We need a powered standing aid. It's an indoor wheeled walker, pushed by hand, with an armrest that raises someone with weak legs from a chair to standing and lets them down again. The buyer is a care rental firm that will take 100 a year. Their machines travel by van, get knocked against door frames and wiped with disinfectant, and meet a new carer at every address.

Users weigh up to 100 kg. All of that may hang in the firm's own sling belt, whose two hooks fit an 8 mm bar, or rest on the forearms. At every height setting the middle of the forearm support must come down at least 250 mm and the hooks at least 330 mm. On the way down it should lean back toward the user by 15 to 30 degrees. One button up, one down, and 20 seconds at most per trip. Forearm height is set by hand, without tools, from 950 to 1,050 mm. The machine has to pass an 800 mm door with its wheels pointing any way, stand in a 1,100 mm bay, and weigh no more than 50 kg. The supply is 24 V, rated at 200 W, and one charge should last 20 rises.

It mustn't tip with a user hanging in the belt. If the power fails it must hold, and the carer must still be able to bring the user down. It must never drive itself down onto someone's knees, and fingers mustn't get caught where things move. We're a tube and sheet-metal shop. There are no press tools or injection moulds for this job, and one fitter puts the machines together.

The designer's answer:

Positions are in mm: y runs from the front plugs toward the user, z up from the floor.

## What 100 kg in a belt does

The user hangs behind the post, not over it. The sling eyes sit 420 mm behind the post, so 981 N tips the armrest with 981 × 0.42 = 412 N·m when it is up. Lowered, at the highest hand setting, the eyes are about 563 mm behind the pivot, which makes 552 N·m. That moment, more than the weight, sizes the machine. The forearm pads lie closer to the post, so the belt is the worst case.

## Getting down and leaning back with one button

| Motion | At the brief's limits | Result |
|---|---|---|
| Straight lift | A 330 mm drop at the lowest setting puts the ring's underside at z 561, below the mast head at 600; no lean | Out |
| Hinge at the pivot only | A 330 mm hook drop at the lowest setting needs about 39° | Out: limit is 30° |
| Lift plus powered tilt | 552 N·m on a 180 mm arm needs 3.1 kN: a second large drive, kept in step with the first | Out |
| One lift, tilt steered by cams | 195 mm of lift gives 22° | Chosen |

The post hangs on two trunnions in a slider. Rollers at its foot, 180 mm below, run in a groove on each side of the mast. The groove is straight for 15 mm, bends on a 90 mm radius, then slopes at 24.5°. The foot moves forward as the post sinks, so the top leans toward the user. The middle of the pads drops 294 to 306 mm over the height settings, and the eyes 374 to 386 mm.

The user's weight always presses the rollers on the front flank. Each takes about 552 / 0.18 / 2 = 1.5 kN, or 1.6 kN with the armrest's own weight. That is line contact on a 6 mm plate, so the flanks are hardened.

## The drive, and what it must not do

At the bottom, 1 mm of slider moves the eyes 1 + 563 × 0.0023 = 2.3 mm. The user therefore loads the screw with 981 × 2.3 = 2,260 N, and the moving parts bring this to about 2,500 N. At the top it is about 1,200 N.

A 150 W motor at 3,375 rpm gives 0.42 N·m. Through an 18:1 worm at 65% and a Tr16x4 screw at 39%, that is 3,000 N at 12.5 mm/s. A ball screw would need less motor, but it runs back under load. This screw holds by friction, and a brake spring backs it up.

The nut only pushes. It floats under a steel bridge in the slider, so if the armrest meets a knee, the nut sinks away and the motor adds nothing. A switch ends the lowering after 2.5 mm, and there is 35 mm of room before the nut's pin would catch the slider and pull. Without power, the carer presses the stop, takes a plug out of the top panel and cranks the screw: 195 / 4 = 49 turns.

## Guides, post and armrest

Two size 15 profile rails with four blocks guide the slider. Rolling blocks keep friction low under this offset load. The rail seats are milled after welding, because a welded mast isn't straight enough for them.

The lower post is a welded box, 110 × 54 mm, with 10 mm sides and 4 mm faces. Its section modulus at the pivot bores is about 25,700 mm³, so 552 N·m gives 21 MPa. An 80 × 40 T-slot profile slides inside it in two liners, and a knob and a cam lever clamp it. Pads go from 935 to 1,100 mm. A 130 N gas spring outweighs the 93 N armrest, so an unclamped armrest doesn't drop by itself. If the clamps are opened under a user it sinks, slowed only by the spring's damping; how fast must be measured before release.

The ring is 32 × 2.3 tube. With half the user on each eye, 395 mm behind the beam, it sees 490 × 395 / 1,488 = 130 MPa. With everything on one eye it sees 260 MPa, still below the yield of S355.

## A base that stays under the user

The rear casters are fixed in the trailing direction. Their wheels touch at y 868, and the lowered eyes reach about y 845. That sets the length of the rails. Each rear wheel pair carries about 550 N, which bends the rail with 550 × 0.494 = 272 N·m at the rear cross tube. A bare 34 × 2.3 tube would see 160 MPa there. A 240 mm doubler inside brings it to about 100 MPa. Behind its end, at y 530, the bare tube sees 550 × 338 / 1,701 = 109 MPa.

## Keeping fingers out of the slot

The post leans through a slot in the cover. A sprung shutter follows it and closes the slot in front, and a cloth apron closes it behind. Safety edges line the slot's end and both sides of its rear part; a touch stops the lift and backs it off.

## Pieces for a tube and sheet shop

At 100 a year, laser, saw, bender and welding jigs do most of the work; no piece needs a press tool or an injection mould.

| Pieces | Material | Process and what it asks |
|---|---|---|
| Rails, cross tubes, brace, ring, beam | S355 tube | Sawn or bent, coped, welded; vents in the cross tubes |
| Mast | S235 channel, S355 plates | Laser, fold, weld, then mill the rail seats |
| Slider, cheeks, lower post | S355 plate | Laser, weld, then ream bores in line |
| Cam plates | C45, 6 mm | Laser with stock in the groove, mill, induction harden |
| Trunnions | C45 | Turn, harden, grind; relief under the flange |
| Upper post | 6063-T6 profile | Saw, tap |
| Liners | Phenolic laminate | Mill; shims take up the weld's spread |
| Covers, clips | 5052 aluminium; DC01 for the top panel | Laser, roll or fold; single curves only |
| Shutter, its track | 5052 aluminium, PA12 | Laser and fold; laser sintered |
| Pads | Polyurethane foam | Poured in a two-part mould |
| Apron | Coated cloth | Laser cut, edges sealed |

Bought: actuator, casters, guides, followers, bushes, gas spring, clamps, switches, safety edges, pendant and battery. The outside tubes, plates and panels are powder coated for wiping.

## Leads that move and leads that don't

The battery and board sit on the mast's front, behind a nose cover that carries no wiring. The motor lead is clipped to the mast. End-switch leads cross the hollow mast through grommets. Only the nut switch's lead travels with the slider, in a rolling loop beside the left rail. The pendant has a coiled cord.

## One fitter's order of work

1. Weld the mast, front cross tube and brace; mill the seats while the piece is still small; then weld on the rest of the base and coat it.
2. Fit casters, actuator, guides and slider, then the head plate and shutter.
3. Pin the lower post to the slider. Add cam plates, tie and rollers.
4. Fit battery, board and leads, then the upper post and armrest.
5. Close the covers, nose last.

For service, two screws free the nose, and battery, fuse and every board plug are in reach.

## Check against the brief

| Target | Verdict |
|---|---|
| 100 kg in belt or on forearms | To be tested: the steel sections worked out above stay below yield; the aluminium post, clamps and welds need a load test |
| Drop 250 / 330 mm at every setting | Met: at least 294 mm at the middle of the pads, 374 mm at the eyes |
| Lean 15 to 30° | Met: 22° |
| 20 s per trip | Met: 195 / 12.5 = 15.6 s |
| Forearms 950 to 1,050 mm, no tools | Met: 935 to 1,100 mm |
| One button up, one down | Met: two keys on the pendant |
| Hooks for an 8 mm bar | Met: both sling eyes are 8 mm bar |
| 800 mm door, wheels any way | Met: 600 mm trailing, about 750 mm with both front casters swung out |
| 1,100 mm bay | Met: 943 mm trailing, about 1,020 mm with the front wheels swung forward |
| 50 kg | Missed: estimated 53.6 kg, to be weighed |
| 24 V, 200 W | To be tested: about 170 W estimated with 100 kg; short peaks reach 12.5 A × 23 V = 288 W, and you have yet to say whether the rating allows them |
| 20 rises per charge | To be tested: 20 × 7.1 A × 15.6 s = 0.62 Ah of 1.85 Ah, plus lowering |
| No tipping | Missed: safe by calculation for a plumb load, but a belt pulling about 27° off plumb can tip it |
| Holds and lowers without power | Holding and cranking to be tested under load |
| Not driven onto knees | To be tested: the nut can't pull in its first 35 mm, and its switch must stop it within that; the weight of armrest, lower post and slider still rests there, and that of a user in the belt too, so the force on a knee has to be worked out |
| No finger traps | To be tested: 28 mm stays free under the armrest's socket; the pendant's 29 mm above the cover has to be measured |
| Van, door frames, disinfectant | To be tested: jolts, knocks on the 1 mm aluminium covers, and your disinfectant, which I need named, on coating, bare post, pads and apron |
| New carer at every address | Open: labels for the clamps and the crank aren't in the model yet and must be added |

Fingers set the lower end of the hand adjustment. With the post's stop plate alone, the gap between the armrest's socket and the lower post would close to 3 mm. Two 25 mm spacers under the plate end the travel sooner: that leaves 3 + 25 = 28 mm free, 3 mm of it for the spread of the welds, and still reaches 950 mm, but shorter users lose the settings below 935 mm. The pendant, left hanging on the ring at the lowest setting, would come down to about 6 mm above the cover. The same spacers raise it by 25 × cos 22° = 23 mm, to about 29 mm, which has to be measured on the first machine.

The rear casters are fixed because a carer can forget a direction lock. Swivelling wheels left pointing forward would touch at y 778. A plumb user should still be safe there, but I estimate that a belt pulling about 20° off plumb would lift the front at the highest setting. With the wheels fixed at y 868 the same estimate gives about 27°, though the machine turns less tightly. A steeper pull still tips it. How far back the casters have to stand must be worked out from the steepest pull of the belt, and tested; the bay leaves 1,100 − 1,020 = 80 mm, and past that it takes outriggers, at more mass and width.

The side, nose and back covers are aluminium; in steel they would add 2.9 kg. The top panel stays steel, because the stop switch is struck there. For the 50 kg, 53.6 − 50 = 3.6 kg must still come out. The lower post sees only 21 MPa, but it would have to lose two thirds of its 5.5 kg, so the mast and the cam plates must give some too, and their thinner sections have to be worked out. A lighter machine tips sooner, so the tipping sum must use the new mass.

Neither the rear casters' final place nor the thinner steelwork is in the model that follows. I can't release the machine until that place is settled, the labels are added, the sinking with open clamps is measured and found safe, and the machine has passed every test still open in the table, and one for tipping under a slanting pull. The weight holds it up too, for as long as you need 50 kg.

design.py (build123d, millimetres) builds the pieces and their assembly, and ends with product, the parts list, where each made piece names the folder of its shop programs. Its other words: bodies: what moves as one, the first standing still; joins: how the copies of a body hold; joints: a tree, each at 0 in the pose drawn; after: joints that move first; holds_by: the pair that keeps a setting, or hand, or load; stops: copies that meet at the end of a range; couples: gears, screws, belts and cables; followers: pushed along until they touch; rolls: how it runs on the floor; springs: their two ends; cables: drawn only; order: each copy with the way it comes from, and how far; show: about six seconds of the product at work; comes_out: pulls right out; along: threaded on before the wire is fixed; pushed: stays until it is moved on; slings: cloth or cord fast to two bodies; in_place: wound, tied or threaded where it sits; carries: the load of its use; yearly: how many are made in a year; spec: the ratings, loads, sizes and flows of such a product; drives: what moves each axis; tools: tool points with their payload; unit: two parts of one bought reducer or screw. Part 1 of 3:

FILE: design.py
"""Powered standing aid: a walker whose armrest is raised by a lead screw and tilted by two cam grooves."""

from functools import cache
from math import atan2, cos, degrees, hypot, pi, radians, sin, sqrt

from build123d import *


# ---- Base frame. y runs from the front plugs toward the user.
TUBE_D, TUBE_WALL = 34, 2.3
RAIL_X, RAIL_Z, RAIL_L = 262, 178, 857
PLUG_HEAD = 4
CROSS_Y = (130, 374)
COPE_BACK = 9  # a coped end stops this far short of the other tube's axis
VENT_D = 6  # vents under welded tube ends
DOUBLER_D, DOUBLER_WALL, DOUBLER_Y, DOUBLER_L = 28, 2.5, 290, 240  # in each rail, where it bends over the rear cross tube; it clears the smallest bore by 0.7
DOUBLER_Z = RAIL_Z - (TUBE_D - DOUBLER_D) / 2 + TUBE_WALL
PLUG_WELD_D, PLUG_WELDS_Y = 8, (310, 430, 510)
BRACE_D, BRACE_WALL, BRACE_R = 27, 3.2, 55
BRACE_X, BRACE_Z, BRACE_BACK = 230, 473, 11
BRACE_Y = CROSS_Y[0] + (TUBE_D - BRACE_D) / 2
BRACE_LEG = hypot(CROSS_Y[1] - BRACE_Y, BRACE_Z - RAIL_Z)
BRACE_SLOPE = degrees(atan2(BRACE_Z - RAIL_Z, BRACE_Y - CROSS_Y[1]))
CROSS_VENTS = [(-BRACE_X, BRACE_SLOPE), (BRACE_X, BRACE_SLOPE), (0, BRACE_SLOPE + 180)]
CASTER_Y, CASTER_Z = (35, 823), 150
BOSS_D, BOSS_L = 26, 34  # caster sockets
# A cross screw sets each stem, and so the fixed rear wheels, square to the rail. 600 N on a caster swung sideways bends the stem with 70 MPa at that hole.
STEM_D, STEM_L, STEM_PLAY, STEM_SCREW_Z = 18, 32, 0.05, 7
NECK_D, NECK_Z = 34, 142
CASTER_CHIN, CASTER_RECESS = 62, (25, 74)  # the front of the body ends in two cheeks; width and top of the recess between them
WHEEL_D, HUB_D, TRAIL, CASTER_W, WHEEL_W = 125, 112, 45, 76, 20
PEDAL_AT, PEDAL_L = (TRAIL + 45, 98), 30

# ---- Mast
MAST_W, MAST_T, MAST_R, MAST_FRONT = 150, 5, 5, 93
MAST_Z = (126, 584)
PLATE_T, MAST_PLATE_W, SEAT_DEPTH, SEAT_W, SEAT_R = 8, 142, 1, 18, 6.5
SEAT_Z = 176  # the seats end well above the foot plate, which is on when they are milled
MAST_BACK = CROSS_Y[0] + TUBE_D / 2
SEAT_Y = MAST_BACK + PLATE_T - SEAT_DEPTH
NOTCH_PLAY = 0.2
FOOT_Z, HEAD_Z = MAST_Z[0] - PLATE_T, MAST_Z[1] + PLATE_T
HEAD_SCREWS = [(x, y) for x in (-42, 42) for y in (112, 136)]
HEAD_PINS = [(-27, 124), (27, 124)]  # drilled through both plates once the screw runs free
LEAD_IN = 0.5
MAST_WINDOW_W, MAST_WINDOW_R, MAST_WINDOWS = 60, 12, [(205, 80), (324, 64), (448, 146)]  # in the channel's web, to save weight: middle, height
LEAD_HOLE_D = 12
LEAD_HOLES_BACK, LEAD_HOLE_FRONT = [(61, 335), (61, 385), (-61, 385)], (57, 385)

# ---- Lift: HGR15 profile rails, Tr16x4 screw
STROKE = 195  # with the tilt, the pads sink 300 and the sling eyes 380; it is the same at every height setting, and at the lowest the beam and the hung pendant clear the cover
GUIDE_X, GUIDE_W, GUIDE_Z, GUIDE_L, GUIDE_PITCH = 35, 15, 188, 392, 60
GUIDE_HOLES = [16 + k * GUIDE_PITCH for k in range(7)]
SEATS_X = (-GUIDE_X, GUIDE_X + (GUIDE_W - SEAT_W) / 2)  # the right rail lies against its seat's edge, and the blocks set the left one
BLOCK_W, BLOCK_L, BLOCK_H, BLOCK_HOLES = 34, 61.4, 28, 26
BLOCK_Z = (475, 539)
BLOCK_SEAT_DEPTH, BLOCK_SEAT_W = 0.5, 36
BLOCK_SEATS_X = (-GUIDE_X - 0.5, GUIDE_X + (BLOCK_SEAT_W - BLOCK_W) / 2)  # the right blocks lie against their seat's edge
SLIDER_Y, SLIDER_T, SLIDER_Z = SEAT_Y + BLOCK_H - BLOCK_SEAT_DEPTH, 12, (442, 572)
SLIDER_BACK = SLIDER_Y + SLIDER_T
SCREW_Y, SCREW_D, LEAD, JOURNAL_D = 169, 16, 4, 10
CRANK_AF, CRANK_D, CRANK_R, CRANK_LEG, CRANK_HOLE_D = 5, 6, 60, 50, 10  # for lowering by hand
CASE_BOLT_X, SPIGOT_D = 27, 30
MOTOR_AT, MOTOR_D, MOTOR_Y = (28, 87), 60, (50, 138)
NUT_W, NUT_DEPTH, NUT_L, NUT_Z, SAFETY_L, SAFETY_GAP = 34, 24, 50, 540, 16, 2
LIFT_OFF = 35  # the slider only rests on the nut, which can sink this far without it
NUT_PIN_X, NUT_PIN_Z, NUT_PIN_D, NUT_PIN_L, NUT_SLOT_W = 12.5, 496, 6, 30, 10  # in the working nut, so that the thread's wear doesn't move it against the slider
NUT_PIN_TAP = 11
BRIDGE_W, BRIDGE_T, BRIDGE_OUT, MORTISE_PLAY, SCREW_HOLE_D = 32, 20, 6, 0.2, 17.5
BUFFER_X, BUFFER_Y, BUFFER_D, BUFFER_H = 34, SLIDER_Y + SLIDER_T / 2, 15, 20
BUFFER_POST_L = SLIDER_Z[0] - STROKE - BUFFER_H - MAST_Z[0]
BUFFER_STUD, BUFFER_RELIEF, BUFFER_TAP, BUFFER_CORE = 8, 4.6, 10, 13
TOP_BUSH_D = 12

# ---- Lower post
POST_Y = 282
SLEEVE_W, SLEEVE_DEPTH, SLEEVE_TOP = 110, 54, 784
SIDE_T, FACE_T = 10, 4
SLEEVE_IN = SLEEVE_W / 2 - SIDE_T
FACE_Z = 415
SCALE_W, SCALE_L, SCALE_T, SCALE_STEP = 16, 190, 1, 10

# ---- Tilt: trunnions, CF10 followers and cam grooves
PIVOT_Z, PIVOT_D, BUSH_D, BUSH_FLANGE = 570, 20, 23, 1.5
CHEEK_X, CHEEK_R = SLEEVE_W / 2 + BUSH_FLANGE + 0.5, 24
CHEEK_WINDOW = (228, 535, 44)
PIN_FLANGE_D, PIN_FLANGE_T, PIN_L, PIN_PLAY, PIN_PCD = 44, 4, 21, 0.03, 33
PIN_RELIEF = (3, 1.8)  # where it starts, and where it has its depth
PIN_SCREWS = [(PIN_PCD / 2 * cos(radians(a)), PIN_PCD / 2 * sin(radians(a))) for a in (0, 120, 240)]
FOLLOWER_ARM, ROLLER_D, ROLLER_W, GROOVE_PLAY = 180, 26, 12, 1  # the rollers run on the front flank; the rear one only keeps them
AXLE_D, AXLE_L, AXLE_SEAT, AXLE_TAP, AXLE_DRILL = 25, 144, 11.5, 26, 32
AXLE_Z = PIVOT_Z - FOLLOWER_ARM
AXLE_FLAT, AXLE_PLAY = 10.5, 0.2  # the flat on its top, from the axis: it clocks the axle in the side plates
GROOVE_STRAIGHT, GROOVE_R, GROOVE_SLOPE, GROOVE_RUN, GROOVE_OVER = 15, 90, 24.5, 143, 8
TILT = 22
CAM_T, CAM_HOLE_D = 6, 5.5
CAM_SCREWS = [(126, z) for z in (222, 274, 326, 378, 430)]
CAM_WINDOWS = [[(150, 362), (241, 362), (243, 408), (150, 420)], [(150, 306), (218, 306), (234, 344), (150, 344)]]
CAM_PINS = [(126, 248), (126, 404)]
CAM_TOOLING = [(180, 222), (256, 420)]  # they hold the plate down while its groove is milled
SWITCH_Y, SWITCH_SIZE, SWITCH_HOLES = 169, (27.8, 15.9, 10.3), (22.2, 10.3)  # V-size micro switch
SWITCH_PRESSED = 14.5  # from the middle of the case to the top of the roller, 1 past the operating position
TIE_AT, TIE_W, TIE_T, TIE_HOLES, TIE_TAP = (292, 255), 25, 10, (-6.5, 6.5), 12  # it holds the cam plates' rear edges at the mast's width
DOG_T, DOG_Y, DOG_Z, DOG_FLAT, DOG_RAMP = 4, SWITCH_Y + SWITCH_PRESSED, 458, 12, (8, 14)
DOG_SCREWS = [(204, 472), (204, 496)]
SWITCH_ARM, SWITCH_ROLLER, SWITCH_SWING, OVERTRAVEL = 26, 4.8, 10, 4  # each switch opens about 4 before its buffer
SWITCH_HINGE = (34 - SWITCH_HOLES[0] / 2 - SWITCH_ARM, 9.6)  # V-156: the roller is 34 from the rear hole
SWITCHES = [(z + way * (OVERTRAVEL - SWITCH_HINGE[0] - SWITCH_ARM), way) for z, way in ((DOG_Z, 1), (DOG_Z - STROKE, -1))]  # height, and the way its roller points
NUT_SWITCH = (NUT_PIN_X - SWITCH_HINGE[0] - SWITCH_ARM, NUT_PIN_Z + NUT_PIN_D / 2 + SWITCH_PRESSED)  # on the slider's back; it opens when the nut has left its seat by 2.5
CARRIER_T, CARRIER_SET, CARRIER_SCREWS = 6, 2, [(-3, 467), (-3, 487)]  # the nut switch's plate slides 2 each way: each switch is set 1 past its own operating position

# ---- Upper post: 80 x 40 profile with 8 mm T-slots
POST_W, POST_DEPTH, POST_L, POST_R = 80, 40, 456, 3
SLOT_X, SLOT_W, SLOT_LIP, SLOT_ROOM, SLOT_DEPTH, CORE_D, CORE_TAP = 20, 8.4, 4, 19, 12.2, 6.8, 16
HEIGHT_RANGE = (-85, 80)  # pads from 935 to 1100
LINER_PLAY, LINER_H, LINER_Z = 0.4, 20, 403  # the clamps draw the post onto the rear flanges, so the play lies in front
LINER_FIT, LINER_LEAD = 0.6, (5, 0.8)  # play in the welded lower post, and the lead-in at each end
LINER_PIN_Z, LINER_PIN_SUNK = (440, 520), 2.5
# Bare, the liners leave the post 1.4 of play across the welded lower post. A shim behind each, picked from 0.1 to 1, centres it and brings that to 0.4.
LINER_SHIM_T, LINER_SHIM_W = 0.5, 44
KNOB_Z, LEVER_Z, CLAMP_NUT_L = 740, 626, 50  # on the user's side
LEVER_W, LEVER_L, LEVER_PIVOT, THRUST_T = 18, 100, 17, 6  # left open, the handle lands on the rear safety edge
KEEPER, KEEPER_T, KEEPER_PLAY, KEEPER_HOLES = (36, 28, 20), 2, 0.5, (15, 29)
# A gas spring inside the post pushes with 130 N against the armrest's 93 N: unclamped, the armrest sinks only while it is pressed down, and its damping keeps that slow.
GAS_D, GAS_ROD_D, GAS_ROD_L = 15, 6, 230
GAS_SEAT_D, GAS_SEAT_DEPTH, GAS_FUNNEL_D = 6.5, 10, 13  # it only pushes, so its plain rod stands in a seat in the follower axle
POST_STOP_T, POST_SPACER_L = 6, 25  # the spacers end the way down while 28 are still free between the armrest's socket and the lower post

# ---- Armrest
RING_D, RING_WALL = 32, 2.3
RING_R, RING_Y, RING_Z, RING_TAIL = 222, 380, 992, 372
BEAM_W, BEAM_H, BEAM_WALL, BEAM_R = 50, 30, 3.2, 4.8
BEAM_MITRE, BEAM_BACK, BEAM_GAP = 28, 10, 0.1  # the sawn end stops this far short of the ring's axis; root gap of the weld
BEAM_Z = (RING_Z - BEAM_H / 2, RING_Z + BEAM_H / 2)
POST_Z = BEAM_Z[0] - POST_L
SOCKET_H, SOCKET_FACE_T, SOCKET_SIDE_T, SOCKET_PLAY, SOCKET_SCREW_Z = 80, 6, 8, 0.5, 947
SOCKET_W, SOCKET_DEPTH = POST_W + SOCKET_PLAY, POST_DEPTH + SOCKET_PLAY + 2 * SOCKET_FACE_T
SOCKET_NOTCH = (10, 11)
SHIM_X, SHIM_W, SHIM_H = 24, 30, SOCKET_H - 4  # two shims, picked from 0.2 to 0.8, fill the welded socket's play
GRIP_X, GRIP_D, GRIP_L, STUB_D, STUB_WALL, STUB_L = 153, 33, 133, 22, 2, 150
GRIP_DISH = (20, 1.5)  # in its end, inside a rounded rim
PAD_W, PAD_L, PAD_H, PAD_Y, PAD_R = 64, 290, 9, 475, 12
TRAY_T, TRAY_Z, PAD_PLATE_T, PAD_RIM = 3, RING_Z + RING_D / 2, 3, 4
PAD_SCREWS = [(x, y) for x in (-22, 22) for y in (-60, 120)]
EYE_D, EYE_R, EYE_LEG, EYE_Y, EYE_Z = 8, 12, 20, 702, 963  # for the hooks of the user's sling belt

# ---- Cover
COVER_W, COVER_T, NOSE_Y, SEAM_Y = 182, 1, 110, 117
COVER_Z = (54, 611)
COVER_CORNERS = [((338, COVER_Z[1]), 60), ((441, 527), 110), ((243, COVER_Z[0]), 70)]  # side view: corner, outer radius
HOOD_WRAP = 28  # degrees of the large corner that belong to the top panel
COVER_IN = COVER_W / 2 - COVER_T
SEAM_GAP, TUBE_GAP = 0.6, 2
EDGE_W, EDGE_H, EDGE_Y = 8, 8, 300  # safety edges line the slot from where the lower post's top passes through it
SLOT_HALF, SLOT_Y = SLEEVE_W / 2 + 3 + EDGE_W, POST_Y - SLEEVE_DEPTH / 2 - 4  # the slot runs on behind the post
SLOT_END = 6  # the large corner's normal where the slot ends
WALL_T, WALL_Y, WALL_Z, SILL_T = 1.5, 312, (440, 599), 3
APRON_W, APRON_T, APRON_R, APRON_TOP, APRON_TAPE, APRON_HOLD = 128, 1, 30, 596, 25, (0, -12)  # it is fast to the back panel between these normals
CLIP_T, CLIP_W, CLIP_LEG, CLIP_R, CLIP_HOLE, CLINCH_HOLE_D = 2, 20, 20, 2, 13, 5.4
FRONT_CLIP_R, FRONT_CLIP_X, FRONT_CLIP_Y, FRONT_CLIP_Z = 18, 55, 142, (288, 548)
STOP_AT, MAIN_AT, CHARGE_AT, PENDANT_AT, LAMP_AT = (0, 72), (-33, 51), (33, 49), (64, 78), (9, 46)
FITTINGS = {"Stop switch": (STOP_AT, 22, 42), "Main switch": (MAIN_AT, 16, 38), "Charge socket": (CHARGE_AT, 12, 22), "Lamp": (LAMP_AT, 6, 16), "Pendant socket": (PENDANT_AT, 16, 18)}  # place, thread, depth
PANEL_HOLES = [(place, d + 0.3) for place, d, _ in FITTINGS.values()]
PANEL_NUT_H = 4
PENDANT_TURN, PENDANT_LEAN, PENDANT_SIZE = 21, 13, (42, 26, 124)
PENDANT_TOP, PENDANT_GROMMET = 33, 2  # its top stands this far above the ring's axis

# ---- Shutter: it follows the leaning post, and keeps the slot shut in front of it
SHUTTER_W, SHUTTER_T, SHUTTER_R, SHUTTER_Y, SHUTTER_Z, SHUTTER_TRAVEL = 113, 2, 3, 91, 604.5, 94
# Its runners are held down as far back as the safety edges, over 112 of length, and the post pushes 108 behind their middle at most: with 0.2 on the glides, it locks only from a friction of 0.85 in the grooves.
RUNNER_W, RUNNER_L = 123, 112
LIP_W, LIP_L, LIP_ANGLE, LIP_RELIEF = 88, 30, 24, 2  # the lip still bears on the lower post when that has sunk under the cover
GLIDE_X, GLIDE_W, GLIDE_T = 28, 19, 1.5
SHUTTER_NOSE = POST_Y - SLEEVE_DEPTH / 2 - GLIDE_T
EAR_X, EAR_W, EAR_HOLE_D, CRANK_SLOT_W = 80.5, 8, 3, 7.5
TRACK_X, TRACK_Y, TRACK_H, TRACK_PLAY = (51, 72), (SHUTTER_Y + EAR_W + SHUTTER_TRAVEL, SLOT_Y), 9.5, 0.3  # the roof across the shutter
TRACK_ARM = (SLEEVE_W / 2 + 2, EDGE_Y - 2)  # inner face and end of the arms beside the post
CURB_T, TROUGH_T = 2.5, 1.5  # the curbs guide the ears; each spring lies in a trough behind its curb
TRACK_SCREWS, TRACK_SEAT = [(s * 67, y) for s in (-1, 1) for y in (112, 203, 240)], 2.2
SHUTTER_SPARE = 2  # with the post upright, the shutter can still yield this far before its stop
HEAD_BACK, HEAD_WINDOW = 247.5 - SHUTTER_SPARE, (218, 39)  # the lip stops on the head plate's back; middle and depth of the plate's window
PEG_Y, PEG_R, PEG_NECK_R, PEG_GROOVE, PEG_HEAD = 285, 3.5, 2.5, 2, 1.5  # a spring's half loop lies in the groove of a half-round peg, whose flat looks at the coils
SPRING_X, SPRING_D, SPRING_WIRE = 76.5, 7, 0.6  # each pulls with 3 N when the shutter is out, and 7.5 N when it is in
SPRING_Y = (SHUTTER_Y + EAR_W + 0.2, PEG_Y + PEG_NECK_R + SPRING_WIRE - SPRING_D / 2)  # the ends of its coils

# ---- Electrics
BATTERY, BATTERY_Z, BATTERY_PLAY, BATTERY_PAD = (94, 37, 117), 210, 1, (56, 100, 2)  # 4 x 5 cells of size 4/5 SC, 23 x 34, lying along y
HOLDER_T, HOLDER_R, HOLDER_W, HOLDER_FOOT, HOLDER_TAB = 1, 1, 60, 16, (40, 16)
HOLDER_IN = (BATTERY[0] + BATTERY_PLAY, BATTERY[2] + BATTERY_PLAY, BATTERY[1] + BATTERY_PAD[2])
HOLDER_SCREWS = [(x, s * (HOLDER_IN[1] / 2 + 11)) for x in (-18, 18) for s in (-1, 1)]
BOARD, BOARD_Z, SPACER_L = (96, 150, 1.6), 445, 10
BOARD_SCREWS = [(x, y) for x in (-42, 42) for y in (-69, 0, 69)]
BOARD_PLUGS = {"battery": (-22, -66), "motor": (22, -66), "second pole": (9, -66), "main": (-32, -16), "stop": (-32, 16),
               "lamp": (-24, 66), "charge": (-6, 66), "pendant": (20, 66), "top": (41, 45), "bottom": (41, 25), "edge": (-41, 45),
               "nut": (41, 13), "position": (41, -52), "thermistor": (-43, -56)}
LEAD_CLIPS = [(57, 170), (57, 330)]
EDGE_LEAD_Y, EDGE_LEAD_Z, NUT_LEAD_TIE = (270, 160), 574, (-38, 475)

UP = (Align.CENTER, Align.CENTER, Align.MIN)
DOWN = (Align.CENTER, Align.CENTER, Align.MAX)
X, Y, Z = Vector(1, 0, 0), Vector(0, 1, 0), Vector(0, 0, 1)
CLEARANCE = {3: 3.4, 4: 4.5, 5: 5.5}


# ---------------------------------------------------------------- shared shapes

def at(x, y, z, toward=Z, across=None):
    """A place whose own z points toward, and whose own x points across."""
    return Location(Plane((x, y, z), x_dir=across or (Y if abs(Vector(toward).X) > 0.9 else X), z_dir=toward))


def rounded(corners):
    """A flat outline through (x, y) or (x, y, radius) corners."""
    with BuildSketch() as outline:
        Polygon(*[c[:2] for c in corners], align=None)
        for c in corners:
            if len(c) > 2:
                fillet(outline.vertices().sort_by_distance((*c[:2], 0))[0], c[2])
    face = outline.sketch.face()
    return face if face.normal_at().Z > 0 else -face


def section(corners):
    """Half a turned section, from (radius, z) corners."""
    return Plane.XZ * rounded(corners)


def through(points, d, plane=Plane.XY):
    """Holes square to a plane, through the piece in hand."""
    with Locations(*[plane.location * Pos(*p) for p in points]):
        Cylinder(d / 2, 2000, mode=Mode.SUBTRACT)


def seat(point, d, thickness):
    """A reamed bore through the plate in hand, with a lead-in at both ends."""
    through([point], d)
    with Locations(at(*point, 0), at(*point, thickness, -Z)):
        Cone(d / 2 + LEAD_IN, d / 2, LEAD_IN, align=UP, mode=Mode.SUBTRACT)


def countersunk(places, d):
    """Clearance holes for ISO 10642 screws, through one wall of the piece in hand."""
    with Locations(*places):
        CounterSinkHole(CLEARANCE[d] / 2, 1.12 * d, 10, 90)


def turned(corners):
    with BuildPart() as piece:
        revolve(section(corners), Axis.Z)
    return piece.part


def folded(corners, radius, thickness):
    """The section of a folded strip whose middle runs through corners."""
    with BuildSketch() as strip:
        with BuildLine():
            FilletPolyline(*corners, radius=radius + thickness / 2)
        trace(line_width=thickness)
    return strip.sketch


def groove_path(over=0):
    """The follower's way in side view: top, start, middle and end of the curve, bottom."""
    a, centre = radians(GROOVE_SLOPE), Vector(POST_Y + GROOVE_PLAY / 2 - GROOVE_R, AXLE_Z - GROOVE_STRAIGHT)
    curve = [centre + Vector(cos(t), -sin(t)) * GROOVE_R for t in (0, a / 2, a)]
    return [Vector(curve[0].X, AXLE_Z + over), *curve, curve[2] - Vector(sin(a), cos(a)) * (GROOVE_RUN + over)]


def groove(width):
    top, start, middle, end, bottom = groove_path(GROOVE_OVER)
    with BuildSketch() as slot:
        with BuildLine() as way:
            Line(top, start)
            ThreePointArc(start, middle, end)
            Line(end, bottom)
        SlotArc(way.wire(), width)
    return slot.sketch


def cover_bends():
    """The cover's three corners in side view: centre, outer radius, and the angles of the outward normal where each starts and ends."""
    line = [Vector(0, COVER_Z[1]), *[Vector(*c) for c, _ in COVER_CORNERS], Vector(0, COVER_Z[0])]
    normals = [degrees(atan2((b - a).X, -(b - a).Y)) for a, b in zip(line, line[1:])]
    return [(line[k + 1] - outward((a + b) / 2) * r / cos(radians(a - b) / 2), r, a, b)
            for k, ((_, r), a, b) in enumerate(zip(COVER_CORNERS, normals, normals[1:]))]


def outward(angle):
    return Vector(cos(radians(angle)), sin(radians(angle)))


def cover_line(inset, first, last, start=None, end=None):
    """The cover's side view, inset, from one normal's angle to another, with straight runs from y = start on top and to y = end below."""
    edges, here = [], Vector(start, COVER_Z[1] - inset) if start is not None else None
    for centre, r, a, b in cover_bends():
        a, b = min(a, first), max(b, last)
        if a > b:
            arc = [centre + outward(t) * (r - inset) for t in (a, (a + b) / 2, b)]
            edges += [Edge.make_line(here, arc[0])] if here is not None else []
            edges.append(Edge.make_three_point_arc(*arc))
            here = arc[2]
    return edges + ([Edge.make_line(here, Vector(end, COVER_Z[0] + inset))] if end is not None else [])


def cover_band(outer, inner, *stretch):
    """The side view of a skin between two insets."""
    a, b = Wire(cover_line(outer, *stretch)), Wire(cover_line(inner, *stretch))
    return Plane.YZ * Face(Wire([*a.edges(), *b.edges(), Edge.make_line(a @ 0, b @ 0), Edge.make_line(a @ 1, b @ 1)]))


HOOD_END = cover_bends()[1][2] - HOOD_WRAP
BACK_START = HOOD_END - degrees(SEAM_GAP / COVER_CORNERS[1][1])


def cover_seats():
    """Where the screws of the top panel (the first) and of the back panel sit in side view: a point of the outer face, and its normal."""
    bends = cover_bends()
    between = lambda k, part: sum(((c + outward(bends[k][3]) * r) * w for (c, r, _, _), w in zip(bends[k:], (1 - part, part))), Vector())
    return [(between(0, 0.5), outward(bends[0][3])), *[(between(1, part), outward(bends[1][3])) for part in (0.08, 0.5, 0.92)], (Vector(165, COVER_Z[0]), -Y)]


def side_view(p, x=0):
    return Vector(x, p.X, p.Y)


CLIP_X = COVER_IN - CLIP_HOLE
COVER_SCREWS = [(side_view(p, s * CLIP_X), side_view(n)) for p, n in cover_seats() for s in (-1, 1)]
NOSE_CLIP_Y = NOSE_Y - sqrt(COVER_IN ** 2 - (CLIP_W / 2) ** 2)
COVER_SCREWS += [(Vector(0, NOSE_CLIP_Y + CLIP_HOLE, z), way) for z, way in zip(COVER_Z[::-1], (Z, -Z))]  # the nose's own two
TOP_SCREWS, BACK_SCREWS = COVER_SCREWS[:2] + COVER_SCREWS[-2:-1], COVER_SCREWS[2:-2] + COVER_SCREWS[-1:]


def switch_screws():
    return [(SWITCH_Y + s * SWITCH_HOLES[1] / 2, z - way * s * SWITCH_HOLES[0] / 2) for z, way in SWITCHES for s in (-1, 1)]


TIE_PLACE = Pos(0, *TIE_AT) * Rot(X=90 - TILT)
TIE_SCREWS = [(p.Y, p.Z) for p in ((TIE_PLACE * Pos(0, y, -TIE_T / 2)).position for y in TIE_HOLES)]


# ---------------------------------------------------------------- base frame

def make_rail():
    """Along y, drilled from below for two caster sockets and for the doubler's plug welds."""
    with BuildPart() as rail:
        with BuildSketch(Plane.XZ):
            Circle(TUBE_D / 2)
            Circle(TUBE_D / 2 - TUBE_WALL, mode=Mode.SUBTRACT)
        extrude(amount=-RAIL_L)
        with Locations(*[(0, y - PLUG_HEAD) for y in CASTER_Y]):
            Cylinder(BOSS_D / 2 + 0.1, TUBE_D, align=DOWN, mode=Mode.SUBTRACT)
        with Locations(*[(0, y - PLUG_HEAD) for y in PLUG_WELDS_Y]):
            Cylinder(PLUG_WELD_D / 2, TUBE_D, align=DOWN, mode=Mode.SUBTRACT)
    return rail.part


def make_rail_doubler():
    with BuildPart() as doubler:
        with BuildSketch():
            Circle(DOUBLER_D / 2)
            Circle(DOUBLER_D / 2 - DOUBLER_WALL, mode=Mode.SUBTRACT)
        extrude(amount=DOUBLER_L)
    return doubler.part


def make_cross_tube():
    """Along x, coped to both rails. Its vents lie under the brace's feet, and drain the front tube."""
    with BuildPart() as tube:
        with BuildSketch(Plane.YZ):
            Circle(TUBE_D / 2)
            Circle(TUBE_D / 2 - TUBE_WALL, mode=Mode.SUBTRACT)
        extrude(amount=RAIL_X - COPE_BACK, both=True)
        through([(-RAIL_X, 0), (RAIL_X, 0)], TUBE_D, Plane.XZ)
        with Locations(*[Location((x, 0, 0), (turn - 90, 0, 0)) for x, turn in CROSS_VENTS]):
            Cylinder(VENT_D / 2, TUBE_D, align=UP, mode=Mode.SUBTRACT)
    return tube.part


def make_brace():
    """A hoop in the xy plane; its feet are coped to the rear cross tube."""
    foot = BRACE_BACK - BRACE_LEG
    with BuildPart() as brace:
        with BuildLine():
            FilletPolyline((-BRACE_X, foot), (-BRACE_X, 0), (BRACE_X, 0), (BRACE_X, foot), radius=BRACE_R)
        with BuildSketch(Plane((-BRACE_X, foot, 0), z_dir=Y)):
            Circle(BRACE_D / 2)
            Circle(BRACE_D / 2 - BRACE_WALL, mode=Mode.SUBTRACT)
        sweep()
        through([(-BRACE_LEG, 0)], TUBE_D, Plane.YZ)
    return brace.part


def make_caster_socket():
    """Reamed for the stem; its cross screw comes from +x."""
    with BuildPart() as socket:
        Cylinder(BOSS_D / 2, BOSS_L, align=UP)
        chamfer(socket.edges().sort_by(Axis.Z)[0], 0.5)
        through([(0, 0)], STEM_D)
        Cone(STEM_D / 2 + LEAD_IN, STEM_D / 2, LEAD_IN, align=UP, mode=Mode.SUBTRACT)
        countersunk([at(BOSS_D / 2, 0, STEM_SCREW_Z, X)], 5)
    return socket.part


# ---------------------------------------------------------------- mast and cams

TUBE_NOTCHES = [(CROSS_Y[0], RAIL_Z, TUBE_D + 2 * NOTCH_PLAY), (BRACE_Y, BRACE_Z, BRACE_D + 2 * NOTCH_PLAY)]
MAST_M3 = [(x, BOARD_Z + z) for x, z in BOARD_SCREWS]
MAST_M4 = [*[(x, BATTERY_Z + z) for x, z in HOLDER_SCREWS], *[(s * FRONT_CLIP_X, z) for z in FRONT_CLIP_Z for s in (-1, 1)], *[(x, z + 12) for x, z in LEAD_CLIPS]]


def make_mast_channel():
    """Folded plate that closes round the front cross tube and the brace; the cam plates go on its flanges, the electrics on its web."""
    x, y = (MAST_W - MAST_T) / 2, MAST_FRONT + MAST_T / 2
    with BuildPart() as channel:
        extrude(Pos(Z=MAST_Z[0]) * folded([(-x, MAST_BACK), (-x, y), (x, y), (x, MAST_BACK)], MAST_R, MAST_T), MAST_Z[1] - MAST_Z[0], dir=Z)
        with BuildSketch(Plane.YZ):
            for y, z, d in TUBE_NOTCHES:
                SlotCenterPoint((y + d, z), (y, z), d)
        extrude(amount=MAST_W, both=True, mode=Mode.SUBTRACT)
        with BuildSketch(Plane.XZ):
            for z, height in MAST_WINDOWS:
                with Locations((0, z)):
                    RectangleRounded(MAST_WINDOW_W, height, MAST_WINDOW_R)
        extrude(amount=-MAST_BACK, mode=Mode.SUBTRACT)
        through(CAM_SCREWS, 5, Plane.YZ)
        through(CAM_PINS, 6, Plane.YZ)
        through(MAST_M3, 3, Plane.XZ)
        through(MAST_M4, 4, Plane.XZ)
        through([LEAD_HOLE_FRONT], LEAD_HOLE_D, Plane.XZ)
    return channel.part


GUIDE_SCREWS = [(s * GUIDE_X, GUIDE_Z + z) for s in (-1, 1) for z in GUIDE_HOLES]


def make_mast_plate():
    """The mast's back; y is the height, and the two rail seats are milled into its z = 0 face."""
    with BuildPart() as plate:
        with BuildSketch():
            with Locations((0, sum(MAST_Z) / 2)):
                Rectangle(MAST_PLATE_W, MAST_Z[1] - MAST_Z[0])
        extrude(amount=PLATE_T)
        with BuildSketch():
            with Locations(*[(x, SEAT_Z) for x in SEATS_X]):
                RectangleRounded(SEAT_W, MAST_Z[1], SEAT_R, align=(Align.CENTER, Align.MIN))
        extrude(amount=SEAT_DEPTH, mode=Mode.SUBTRACT)
        through(GUIDE_SCREWS, 4)
        through(LEAD_HOLES_BACK, LEAD_HOLE_D)
    return plate.part


CASE_BOLTS = [(s * CASE_BOLT_X, SCREW_Y) for s in (-1, 1)]
BUFFERS = [(s * BUFFER_X, BUFFER_Y) for s in (-1, 1)]


def make_foot_plate():
    """Closes the mast below; the actuator's spigot slides into its fork."""
    w, front, back = MAST_W / 2 + 6, MAST_FRONT - 6, BUFFER_Y + 12
    half = [(w, front, 8), (w, SEAT_Y + 6, 8), (46, SEAT_Y + 20, 8), (46, back, 8)]
    with BuildPart() as plate:
        with BuildSketch():
            add(rounded(half + [(-x, y, r) for x, y, r in half[::-1]]))
            SlotCenterPoint((0, back), (0, SCREW_Y), SPIGOT_D + 0.4, mode=Mode.SUBTRACT)
        extrude(amount=PLATE_T)
        through(CASE_BOLTS, 9)
        through(BUFFERS, 6)
    return plate.part


def make_cap_plate():
    w = MAST_W / 2 - 3
    with BuildPart() as plate:
        extrude(rounded([(w, MAST_FRONT + 3, 7), (w, SEAT_Y - 3, 4), (-w, SEAT_Y - 3, 4), (-w, MAST_FRONT + 3, 7)]), PLATE_T)
        through(HEAD_SCREWS + HEAD_PINS, 6)
        through([(0, 124)], 30)  # vent
    return plate.part


def make_head_plate():
    """Steadies the screw's tip, and carries the upper buffers and the shutter's track."""
    (inner, outer), (start, _) = TRACK_X, TRACK_Y
    half = [(outer, 100, 8), (outer, 124, 8), (inner + 4, 138, 8), (inner + 4, start - 14, 8), (outer, start, 8), (outer, HEAD_BACK, 4)]
    with BuildPart() as plate:
        with BuildSketch():
            add(rounded(half + [(-x, y, r) for x, y, r in half[::-1]]))
            with Locations((0, HEAD_WINDOW[0])):
                RectangleRounded(2 * inner, HEAD_WINDOW[1], 8, mode=Mode.SUBTRACT)
        extrude(amount=PLATE_T)
        through(HEAD_SCREWS, 6.6)
        through(HEAD_PINS, 6)
        through(BUFFERS, 5)
        through(TRACK_SCREWS, 3)
        seat((0, SCREW_Y), TOP_BUSH_D, PLATE_T)
    return plate.part


def cam_outline():
    clear = SEAT_Y + 1
    return rounded([(112, 207, 6), (clear, 207, 10), (186, 164, 15), (244, 164, 20), (272, 216, 30), (302, 238, 15), (314, 268, 30), (314, 426, 25),
                    (192, 447, 10), (182, 468, 6), (clear, 468, 6), (clear, 447, 6), (112, 447, 6)])


def make_cam_plate():
    """In side view. The groove is straight at the top, and swings the post's foot forward as it sinks."""
    with BuildPart() as plate:
        extrude(cam_outline(), CAM_T)
        for window in CAM_WINDOWS:
            extrude(rounded([(*corner, 10) for corner in window]), CAM_T, mode=Mode.SUBTRACT)
        extrude(groove(ROLLER_D + GROOVE_PLAY), CAM_T, dir=Z, mode=Mode.SUBTRACT)
        through(CAM_SCREWS + CAM_TOOLING + TIE_SCREWS, CAM_HOLE_D)
        through(CAM_PINS, 6)
        through(switch_screws(), 3)
    return plate.part


def make_cam_tie():
    """Along x, under z = 0, the face that looks at the leaning post."""
    with BuildPart() as tie:
        Box(MAST_W, TIE_W, TIE_T, align=DOWN)
        with Locations(*[at(s * MAST_W / 2, y, -TIE_T / 2, X * s) for s in (-1, 1) for y in TIE_HOLES]):
            Hole(2.5, TIE_TAP)
            Hole(2.1, TIE_TAP + 4)
    return tie.part


def make_buffer_post():
    """M6 into the foot plate; M5 for the buffer's stud."""
    r, h = BUFFER_D / 2, BUFFER_POST_L
    with BuildPart() as post:
        revolve(section([(0, -BUFFER_STUD), (2.4, -BUFFER_STUD), (3, 0.6 - BUFFER_STUD), (3, -2), (BUFFER_RELIEF / 2, -2), (BUFFER_RELIEF / 2, 0), (r - 0.5, 0), (r, 0.5),
                         (r, h - 0.5), (r - 0.5, h), (2.5, h), (2.5, h - BUFFER_TAP), (2.1, h - BUFFER_TAP), (2.1, h - BUFFER_CORE), (0, h - BUFFER_CORE)]), Axis.Z)
        through([(0, h / 2)], 5, Plane.XZ)  # for a tommy bar
    return post.part


# ---------------------------------------------------------------- slider

BLOCKS = [(s * GUIDE_X, z) for s in (-1, 1) for z in BLOCK_Z]
BLOCK_SCREWS = [(x + u * BLOCK_HOLES / 2, z + v * BLOCK_HOLES / 2) for x, z in BLOCKS for u in (-1, 1) for v in (-1, 1)]
CHEEK_SCREWS = [(POST_Y + y, PIVOT_Z + z) for y, z in PIN_SCREWS]
NUT_SWITCH_SCREWS = [(NUT_SWITCH[0] + s * SWITCH_HOLES[0] / 2, NUT_SWITCH[1] + s * SWITCH_HOLES[1] / 2) for s in (-1, 1)]


def make_slider_plate():
    """y is the height; the block seats are milled into its front after welding. The nut bridge goes through its mortise, and the nut's pin through its slot."""
    height, slot = SLIDER_Z[1] - SLIDER_Z[0], LIFT_OFF + NUT_PIN_D + 2 * SAFETY_GAP
    with BuildPart() as plate:
        with BuildSketch():
            with Locations((0, sum(SLIDER_Z) / 2)):
                Rectangle(2 * CHEEK_X, height)
            with Locations((0, NUT_Z + (BRIDGE_T - MORTISE_PLAY) / 2)):
                Rectangle(BRIDGE_W + MORTISE_PLAY, BRIDGE_T + MORTISE_PLAY, mode=Mode.SUBTRACT)
            with Locations((NUT_PIN_X, NUT_PIN_Z - LIFT_OFF - NUT_PIN_D / 2 + slot / 2)):
                SlotOverall(slot, NUT_SLOT_W, rotation=90, mode=Mode.SUBTRACT)
        extrude(amount=SLIDER_T)
        with Locations(*[(x, sum(SLIDER_Z) / 2, SLIDER_T) for x in BLOCK_SEATS_X]):
            Box(BLOCK_SEAT_W, height, BLOCK_SEAT_DEPTH, align=DOWN, mode=Mode.SUBTRACT)
        through(BLOCK_SCREWS, CLEARANCE[4])
        through(CARRIER_SCREWS, 5)
    return plate.part


def make_switch_carrier():
    """y is the height. It carries the nut switch between the block screws' heads."""
    (left, low), (_, high), (x, foot) = *NUT_SWITCH_SCREWS, CARRIER_SCREWS[0]
    outline = [(x + 10, foot - 11), (x + 10, high + 6), (x - 4, high + 6), (left + 4, low + 7), (left - 7, low + 7), (left - 7, low - 7), (x - 10, low - 7), (x - 10, foot - 11)]
    with BuildPart() as carrier:
        with BuildSketch():
            add(rounded([(*corner, 3) for corner in outline]))
            with Locations(*CARRIER_SCREWS):
                SlotCenterToCenter(2 * CARRIER_SET, CLEARANCE[5], rotation=90, mode=Mode.SUBTRACT)
        extrude(amount=CARRIER_T)
        through(NUT_SWITCH_SCREWS, 3)
    return carrier.part


def make_cheek():
    """In side view; reamed in line with its twin after welding."""
    y, top = POST_Y + CHEEK_R, PIVOT_Z + CHEEK_R
    with BuildPart() as cheek:
        extrude(rounded([(SLIDER_Y, SLIDER_Z[0]), (215, SLIDER_Z[0], 15), (y, PIVOT_Z - 18, CHEEK_R), (y, top, CHEEK_R), (266, top, CHEEK_R), (240, SLIDER_Z[1], 20), (SLIDER_Y, SLIDER_Z[1])]), SIDE_T)
        seat((POST_Y, PIVOT_Z), PIVOT_D, SIDE_T)
        through([CHEEK_WINDOW[:2]], CHEEK_WINDOW[2])
        through(CHEEK_SCREWS + DOG_SCREWS, 4)
    return cheek.part


def make_nut_bridge():
    """Rests on the nut; its origin is on the screw's axis. Its tail bears in the slider plate's mortise, and is fillet welded behind it: 37 MPa at 2500 N."""
    front, back = -NUT_DEPTH / 2 - 1, SLIDER_BACK + BRIDGE_OUT - SCREW_Y
    with BuildPart() as bridge:
        extrude(rounded([(BRIDGE_W / 2, front, 4), (BRIDGE_W / 2, back, 1), (-BRIDGE_W / 2, back, 1), (-BRIDGE_W / 2, front, 4)]), BRIDGE_T)
        through([(0, 0)], SCREW_HOLE_D)
    return bridge.part


def make_trip_dog():
    """In side view; its ramps press the end switches, and its slots set how deep."""
    (y, _), (_, high), foot, reach = *DOG_SCREWS, DOG_Y + DOG_RAMP[0], DOG_FLAT / 2 + DOG_RAMP[1]
    with BuildPart() as dog:
        with BuildSketch():
            add(rounded([(DOG_Y, DOG_Z - DOG_FLAT / 2, 3), (foot, DOG_Z - reach, 2), (y + 10, DOG_Z - reach, 3), (y + 10, high + 9, 3), (y - 10, high + 9, 3), (foot, DOG_Z + reach, 10), (DOG_Y, DOG_Z + DOG_FLAT / 2, 3)]))
            with Locations(*DOG_SCREWS):
                SlotCenterToCenter(3, 4.5, mode=Mode.SUBTRACT)
        extrude(amount=DOG_T)
    return dog.part


def make_pivot_pin():
    """A trunnion; the flange bears on the cheek at z = 0, and passes the cam plate by 4 with its screws flush."""
    r, flange = (PIVOT_D - PIN_PLAY) / 2, PIN_FLANGE_D / 2
    with BuildPart() as pin:
        revolve(section([(0, -PIN_L), (r - 1, -PIN_L), (r, 1 - PIN_L), (r, -PIN_RELIEF[0]), (r - 0.5, -PIN_RELIEF[1]), (r - 0.5, 0, 0.8), (flange, 0), (flange, PIN_FLANGE_T - 0.5), (flange - 0.5, PIN_FLANGE_T), (0, PIN_FLANGE_T)]), Axis.Z)
        countersunk([(*p, PIN_FLANGE_T) for p in PIN_SCREWS], 4)
    return pin.part


# ---------------------------------------------------------------- lower post

def make_sleeve_side():
    """In side view, about the post's axis."""
    with BuildPart() as side:
        with BuildSketch():
            with Locations((0, AXLE_Z)):
                Rectangle(SLEEVE_DEPTH, SLEEVE_TOP - AXLE_Z, align=(Align.CENTER, Align.MIN))
                Circle(SLEEVE_DEPTH / 2)
        extrude(amount=SIDE_T)
        with BuildSketch():
            with Locations((0, AXLE_Z)):
                Circle((AXLE_D + AXLE_PLAY) / 2)
            split(bisect_by=Plane((0, AXLE_Z + AXLE_FLAT + AXLE_PLAY / 2, 0), z_dir=Y), keep=Keep.BOTTOM)
        extrude(amount=SIDE_T, mode=Mode.SUBTRACT)
        seat((0, PIVOT_Z), BUSH_D, SIDE_T)
        through([(0, z) for z in LINER_PIN_Z], 6)
    return side.part


def sleeve_face():
    return rounded([(-SLEEVE_IN, FACE_Z), (SLEEVE_IN, FACE_Z), (SLEEVE_IN, SLEEVE_TOP), (-SLEEVE_IN, SLEEVE_TOP)])


def make_sleeve_front():
    with BuildPart() as front:
        extrude(sleeve_face(), FACE_T)
    return front.part


KEEPER_X = -SLOT_X + LEVER_W / 2 + KEEPER_PLAY
KEEPER_SCREWS = [(KEEPER_X + x, LEVER_Z) for x in KEEPER_HOLES]


def make_sleeve_back():
    with BuildPart() as back:
        extrude(sleeve_face(), FACE_T)
        through([(SLOT_X, KNOB_Z), (-SLOT_X, LEVER_Z)], 8.5)
        through(KEEPER_SCREWS, 4)
    return back.part


def make_lever_keeper():
    """An angle whose leg, at x = 0, stands beside the lever's hub: the lever points up, and can't be screwed out."""
    (foot, leg, width), t = KEEPER, KEEPER_T / 2
    with BuildPart() as keeper:
        extrude(folded([(t, leg), (t, t), (foot, t)], KEEPER_T, KEEPER_T), width / 2, both=True)
        through([(x, 0) for x in KEEPER_HOLES], CLEARANCE[4], Plane.XZ)
    return keeper.part


def make_follower_axle():
    """Each end has a reamed seat for the plain shank of a CF10-1 follower, and M10 x 1.25 behind it. The gas spring stands in the middle of its flat."""
    r, end = AXLE_D / 2, AXLE_L / 2
    half = [(0, end - AXLE_DRILL), (4.4, end - AXLE_DRILL), (4.4, end - AXLE_TAP), (5, end - AXLE_TAP), (5, end), (r - 0.5, end), (r, end - 0.5)]
    with BuildPart() as axle:
        revolve(section(half + [(x, -z) for x, z in half[::-1]]), Axis.Z)
        with Locations(at(0, AXLE_FLAT, 0, Y)):
            Box(AXLE_D, AXLE_L, r, align=UP, mode=Mode.SUBTRACT)
            CounterSinkHole(GAS_SEAT_D / 2, GAS_FUNNEL_D / 2, GAS_SEAT_DEPTH, 90)
    return axle.part


LINER = (SLEEVE_TOP - LINER_Z, SLEEVE_DEPTH - 2 * FACE_T - LINER_FIT, LINER_H)
LINER_WEB = SLEEVE_IN - LINER_SHIM_T - (POST_W + LINER_PLAY) / 2
LINER_HOLE_D, LINER_HOLES = 6.5, [x for z in LINER_PIN_Z for x in (z - LINER_Z, SLEEVE_TOP - z)]


def liner_outline():
    """About the post's middle, with a lead-in at each corner; its rear flange lies on the lower post's back."""
    (length, width, _), (run, rise) = LINER, LINER_LEAD
    side = [(0, width / 2 - rise), (run, width / 2), (length - run, width / 2), (length, width / 2 - rise)]
    return rounded([(x, y + LINER_FIT / 2) for x, y in side + [(x, -y) for x, y in side[::-1]]])


def make_liner():
    """A channel along x, round one narrow side of the upper post; its thick flange is the rear one, and the left liner goes in end for end."""
    with BuildPart() as liner:
        extrude(liner_outline(), LINER[2])
        with Locations((0, -LINER_PLAY / 2, LINER_WEB)):
            Box(LINER[0], POST_DEPTH + LINER_PLAY, LINER[2], align=(Align.MIN, Align.CENTER, Align.MIN), mode=Mode.SUBTRACT)
        through([(x, 0) for x in LINER_HOLES], LINER_HOLE_D)
    return liner.part


def make_liner_shim():
    """Polyester shim stock; it hangs on the liner's pins."""
    with BuildPart() as shim:
        Box(LINER[0], LINER_SHIM_W, LINER_SHIM_T, align=(Align.MIN, Align.CENTER, Align.MIN))
        through([(x, 0) for x in LINER_HOLES], LINER_HOLE_D)
    return shim.part


TICKS = [(y, 8 if k % 5 == 0 else 4) for k, y in enumerate(range(SCALE_STEP // 2, SCALE_L, SCALE_STEP))]


def make_scale():
    """One on the lower post is read against the cover, for the lift; one on the upper post is read against the lower, for the height."""
    with BuildPart() as strip:
        Box(SCALE_W, SCALE_L, SCALE_T, align=(Align.CENTER, Align.MIN, Align.MIN))
        with BuildSketch(Plane.XY.offset(SCALE_T)):
            for y, length in TICKS:
                with Locations((0, y)):
                    Rectangle(length, 0.2)
        extrude(amount=-0.3, mode=Mode.SUBTRACT)
    return strip.part


# ---------------------------------------------------------------- upper post and armrest

def post_section():
    mouth, room = SLOT_W / 2, SLOT_ROOM / 2
    half = [(mouth, 1), (mouth, -SLOT_LIP, 0.5), (room, -SLOT_LIP, 0.5), (room, -SLOT_LIP - 2.5, 0.5), (mouth, -SLOT_DEPTH, 1)]
    slot = rounded(half + [(-c[0], *c[1:]) for c in half[::-1]])
    quarter = [(13, 4.5, 2), (6.5, 12, 2), (6.5, POST_DEPTH / 2 - 3.5, 2)]
    upper = quarter + [(-x, y, r) for x, y, r in quarter[::-1]]
    with BuildSketch() as profile:
        RectangleRounded(POST_W, POST_DEPTH, POST_R)
        with Locations(*[Location((x, s * POST_DEPTH / 2, 0), 90 - 90 * s) for x in (-SLOT_X, SLOT_X) for s in (-1, 1)], *[Location((s * POST_W / 2, 0, 0), -90 * s) for s in (-1, 1)]):
            add(slot, mode=Mode.SUBTRACT)
        add(rounded(upper + [(-x, -y, r) for x, y, r in upper]), mode=Mode.SUBTRACT)
        with Locations((-SLOT_X, 0), (SLOT_X, 0)):
            Circle(CORE_D / 2, mode=Mode.SUBTRACT)
    return profile.sketch


def make_post():
    with BuildPart() as post:
        extrude(post_section(), POST_L)
        with Locations((-SLOT_X, 0), (SLOT_X, 0)):
            Cylinder(4, CORE_TAP, align=UP, mode=Mode.SUBTRACT)  # M8
    return post.part


def make_post_stop():
    """Shuts the slots below, so that the post can't be pulled out past the lever's nut."""
    with BuildPart() as stop:
        with BuildSketch():
            RectangleRounded(POST_W - 2, POST_DEPTH - 2, POST_R)
        extrude(amount=POST_STOP_T)
        through([(-SLOT_X, 0), (SLOT_X, 0)], 9)
        through([(0, 0)], GAS_ROD_D + 1)
    return stop.part


def make_socket_face():
    with BuildPart() as face:
        with BuildSketch():
            Rectangle(SOCKET_W, SOCKET_H, align=(Align.CENTER, Align.MIN))
            with Locations((-SLOT_X, 0), (SLOT_X, 0)):
                RectangleRounded(SOCKET_NOTCH[0], 2 * SOCKET_NOTCH[1], 2, mode=Mode.SUBTRACT)
        extrude(amount=SOCKET_FACE_T)
        through([(s * SLOT_X, SOCKET_SCREW_Z - BEAM_Z[0] + SOCKET_H) for s in (-1, 1)], 9)
    return face.part


def make_socket_side():
    with BuildPart() as side:
        Box(SOCKET_DEPTH, SOCKET_H, SOCKET_SIDE_T, align=(Align.CENTER, Align.MIN, Align.MIN))
    return side.part

def make_socket_shim():
    with BuildPart() as shim:
        with BuildSketch():
            Rectangle(SHIM_W, SHIM_H, align=(Align.CENTER, Align.MIN))
            with Locations((0, SOCKET_SCREW_Z - BEAM_Z[0] + SOCKET_H)):
                SlotCenterToCenter(2 * (SHIM_X - SLOT_X), 9, mode=Mode.SUBTRACT)
        extrude(amount=SOCKET_PLAY)
    return shim.part


EYE_HOLES = [(s * RING_R, EYE_Y - RING_Y + y) for s in (-1, 1) for y in (-EYE_R, EYE_R)]


def make_ring():
    """A half circle about the origin, with two tails along +y."""
    with BuildPart() as ring:
        with BuildLine():
            Line((-RING_R, RING_TAIL), (-RING_R, 0))
            ThreePointArc((-RING_R, 0), (0, -RING_R), (RING_R, 0))
            Line((RING_R, 0), (RING_R, RING_TAIL))
        with BuildSketch(Plane((-RING_R, RING_TAIL, 0), z_dir=Y)):
            Circle(RING_D / 2)
            Circle(RING_D / 2 - RING_WALL, mode=Mode.SUBTRACT)
        sweep()
        with Locations(*EYE_HOLES):
            Cylinder(EYE_D / 2 + 0.1, RING_D, align=DOWN, mode=Mode.SUBTRACT)
    return ring.part


BEAM_END = (RING_R - BEAM_BACK - (RING_Y - POST_Y) * sin(radians(BEAM_MITRE))) / cos(radians(BEAM_MITRE))


def make_beam():
    """Along x; mitred and coped to the inside of the ring."""
    with BuildPart() as beam:
        with BuildSketch(Plane.YZ):
            RectangleRounded(BEAM_W, BEAM_H, BEAM_R)
            RectangleRounded(BEAM_W - 2 * BEAM_WALL, BEAM_H - 2 * BEAM_WALL, BEAM_R - BEAM_WALL, mode=Mode.SUBTRACT)
        extrude(amount=RING_R, both=True)
        for s in (-1, 1):
            along = Vector(s * sin(radians(BEAM_MITRE)), cos(radians(BEAM_MITRE)))
            split(bisect_by=Plane((s * BEAM_END, 0, 0), z_dir=along.cross(Z) * s), keep=Keep.BOTTOM)
        with Locations(Location((0, RING_Y - POST_Y, 0), 90)):
            Torus(RING_R, RING_D / 2 + BEAM_GAP, mode=Mode.SUBTRACT)
        with Locations((-GRIP_X, 0), (GRIP_X, 0)):
            Cylinder(STUB_D / 2 + 0.1, BEAM_H, align=UP, mode=Mode.SUBTRACT)
    return beam.part


def make_grip_stub():
    with BuildPart() as stub:
        with BuildSketch():
            Circle(STUB_D / 2)
            Circle(STUB_D / 2 - STUB_WALL, mode=Mode.SUBTRACT)
        extrude(amount=STUB_L)
    return stub.part


def make_sling_eye():
    with BuildPart() as eye:
        with BuildLine():
            Line((-EYE_R, EYE_LEG), (-EYE_R, 0))
            ThreePointArc((-EYE_R, 0), (0, -EYE_R), (EYE_R, 0))
            Line((EYE_R, 0), (EYE_R, EYE_LEG))
        with BuildSketch(Plane((-EYE_R, EYE_LEG, 0), z_dir=Y)):
            Circle(EYE_D / 2)
        sweep()
    return eye.part


def make_tray():
    with BuildPart() as tray:
        with BuildSketch():
            RectangleRounded(PAD_W, PAD_L, PAD_R)
        extrude(amount=TRAY_T)
        through(PAD_SCREWS, 3.6)
    return tray.part


def pad_plate_outline(play=0):
    with BuildSketch() as outline:
        RectangleRounded(PAD_W - 2 * PAD_RIM + play, PAD_L - 2 * PAD_RIM + play, PAD_R - PAD_RIM + play / 2)
    return outline.sketch


def make_pad_plate():
    with BuildPart() as plate:
        extrude(pad_plate_outline(), PAD_PLATE_T)
        through(PAD_SCREWS, 3)
    return plate.part


def make_pad():
    """Self-skinning polyurethane foam, recessed for its plate."""
    with BuildPart() as pad:
        with BuildSketch():
            RectangleRounded(PAD_W, PAD_L, PAD_R)
        extrude(amount=PAD_H, taper=3)
        fillet(pad.edges().group_by(Axis.Z)[-1], 5)
        extrude(pad_plate_outline(0.4), PAD_PLATE_T, taper=2, mode=Mode.SUBTRACT)
    return pad.part


# ---------------------------------------------------------------- cover

def make_side_panel():
    """In side view; the notches for the tubes open into the seam."""
    line = cover_line(COVER_T, 90, -90, SEAM_Y, SEAM_Y)
    with BuildPart() as panel:
        with BuildSketch():
            with BuildLine():
                add(line)
                Line(line[0] @ 0, line[-1] @ 1)
            make_face()
            for y, z, d in TUBE_NOTCHES:
                with Locations((y - 10, z)):
                    RectangleRounded(d + 20 + 2 * TUBE_GAP, d + 2 * TUBE_GAP, 3, mode=Mode.SUBTRACT)
            with Locations((SEAM_Y, FRONT_CLIP_Z[0])):
                RectangleRounded(6, 14, 1, mode=Mode.SUBTRACT)  # for a blade, to ease the nose off
        extrude(amount=COVER_T, dir=Z)
    return panel.part


NOSE_NOTCH = (CROSS_Y[0] - TUBE_D / 2 - 1, RAIL_Z, 26)


def make_nose():
    """The service cover: it carries no wiring, and draws off forward from the battery, the fuse and every plug of the board."""
    r, end = (COVER_W - COVER_T) / 2, SEAM_Y - SEAM_GAP
    with BuildPart() as nose:
        with BuildSketch(Plane.XY.offset(COVER_Z[0] + COVER_T)):
            with BuildLine():
                Line((-r, end), (-r, NOSE_Y))
                ThreePointArc((-r, NOSE_Y), (0, NOSE_Y - r), (r, NOSE_Y))
                Line((r, NOSE_Y), (r, end))
            trace(line_width=COVER_T)
        extrude(amount=COVER_Z[1] - COVER_Z[0] - 2 * COVER_T, dir=Z)
        with Locations((0, NOSE_NOTCH[0], NOSE_NOTCH[1])):
            Box(2 * COVER_W, 10, NOSE_NOTCH[2], align=(Align.CENTER, Align.MIN, Align.CENTER), mode=Mode.SUBTRACT)
    return nose.part


def nose_plan():
    with BuildSketch() as plan:
        with Locations((0, NOSE_Y)):
            Circle(COVER_W / 2)
    return plan.sketch


def cover_holes(screws):
    with Locations(*[at(*p, n) for p, n in screws]):
        Cylinder(2.25, 4 * COVER_T, mode=Mode.SUBTRACT)


def slot_plan():
    half = [(SLOT_HALF - EDGE_W, SLOT_Y, 4), (SLOT_HALF - EDGE_W, EDGE_Y), (SLOT_HALF, EDGE_Y), (SLOT_HALF, 2 * EDGE_Y)]
    return rounded(half + [(-c[0], *c[1:]) for c in half[::-1]])


def slot_end():
    """The part of the slot that lies in the back panel."""
    return extrude(cover_band(-1, EDGE_H + 1, BACK_START + 1, SLOT_END), SLOT_HALF, both=True, mode=Mode.PRIVATE)


def make_top_panel():
    """The post stands in its slot, and leans back between its two tails."""
    with BuildPart() as panel:
        extrude(cover_band(0, COVER_T, 90, HOOD_END, NOSE_Y), COVER_W / 2, both=True)
        extrude(Pos(Z=COVER_Z[1]) * nose_plan(), -COVER_T)
        extrude(slot_plan(), COVER_Z[1], mode=Mode.SUBTRACT)
        for place, d in PANEL_HOLES:
            through([place], d)
        through([(0, SCREW_Y)], CRANK_HOLE_D)  # under a flush white plug
        cover_holes(TOP_SCREWS)
    return panel.part


def make_back_panel():
    """The sloping back and the floor in one strip."""
    with BuildPart() as panel:
        extrude(cover_band(0, COVER_T, BACK_START, -90, None, NOSE_Y), COVER_W / 2, both=True)
        extrude(Pos(Z=COVER_Z[0]) * nose_plan(), COVER_T)
        add(slot_end(), mode=Mode.SUBTRACT)
        cover_holes(BACK_SCREWS)
    return panel.part


def make_slot_wall():
    """In side view. It hangs under a tail of the top panel, backs the safety edge, and shuts the side of the apron's pocket."""
    line = cover_line(COVER_T, 90, SLOT_END, EDGE_Y)
    end = line[-1] @ 1
    with BuildPart() as wall:
        with BuildSketch():
            with BuildLine():
                add(line)
                Polyline(end, end + (-3, -30), (end.X - 15, WALL_Z[0]), (WALL_Y, WALL_Z[0]), (WALL_Y, WALL_Z[1]), (EDGE_Y, WALL_Z[1]), line[0] @ 0)
            make_face()
        extrude(amount=WALL_T, dir=Z)
    return wall.part


def make_edge_sill():
    """Lies under the rear safety edge."""
    with BuildPart() as sill:
        Box(2 * SLOT_HALF - 2, EDGE_H - COVER_T, SILL_T, align=(Align.CENTER, Align.MAX, Align.MIN))
    return sill.part


def apron_line():
    """The middle of the apron in side view: the centre and radius of its arc on the back panel, the centres of its loop and of its bend at the lower post, and the normal of the run between them."""
    centre, r, _, _ = cover_bends()[1]
    r -= COVER_T + APRON_T / 2
    loop, start = centre + outward(APRON_HOLD[1]) * (r - APRON_R), Vector(POST_Y + (SLEEVE_DEPTH + APRON_T) / 2 + APRON_R, APRON_TOP - APRON_TAPE)
    return centre, r, loop, start, degrees(atan2((loop - start).Y, (loop - start).X)) + 270
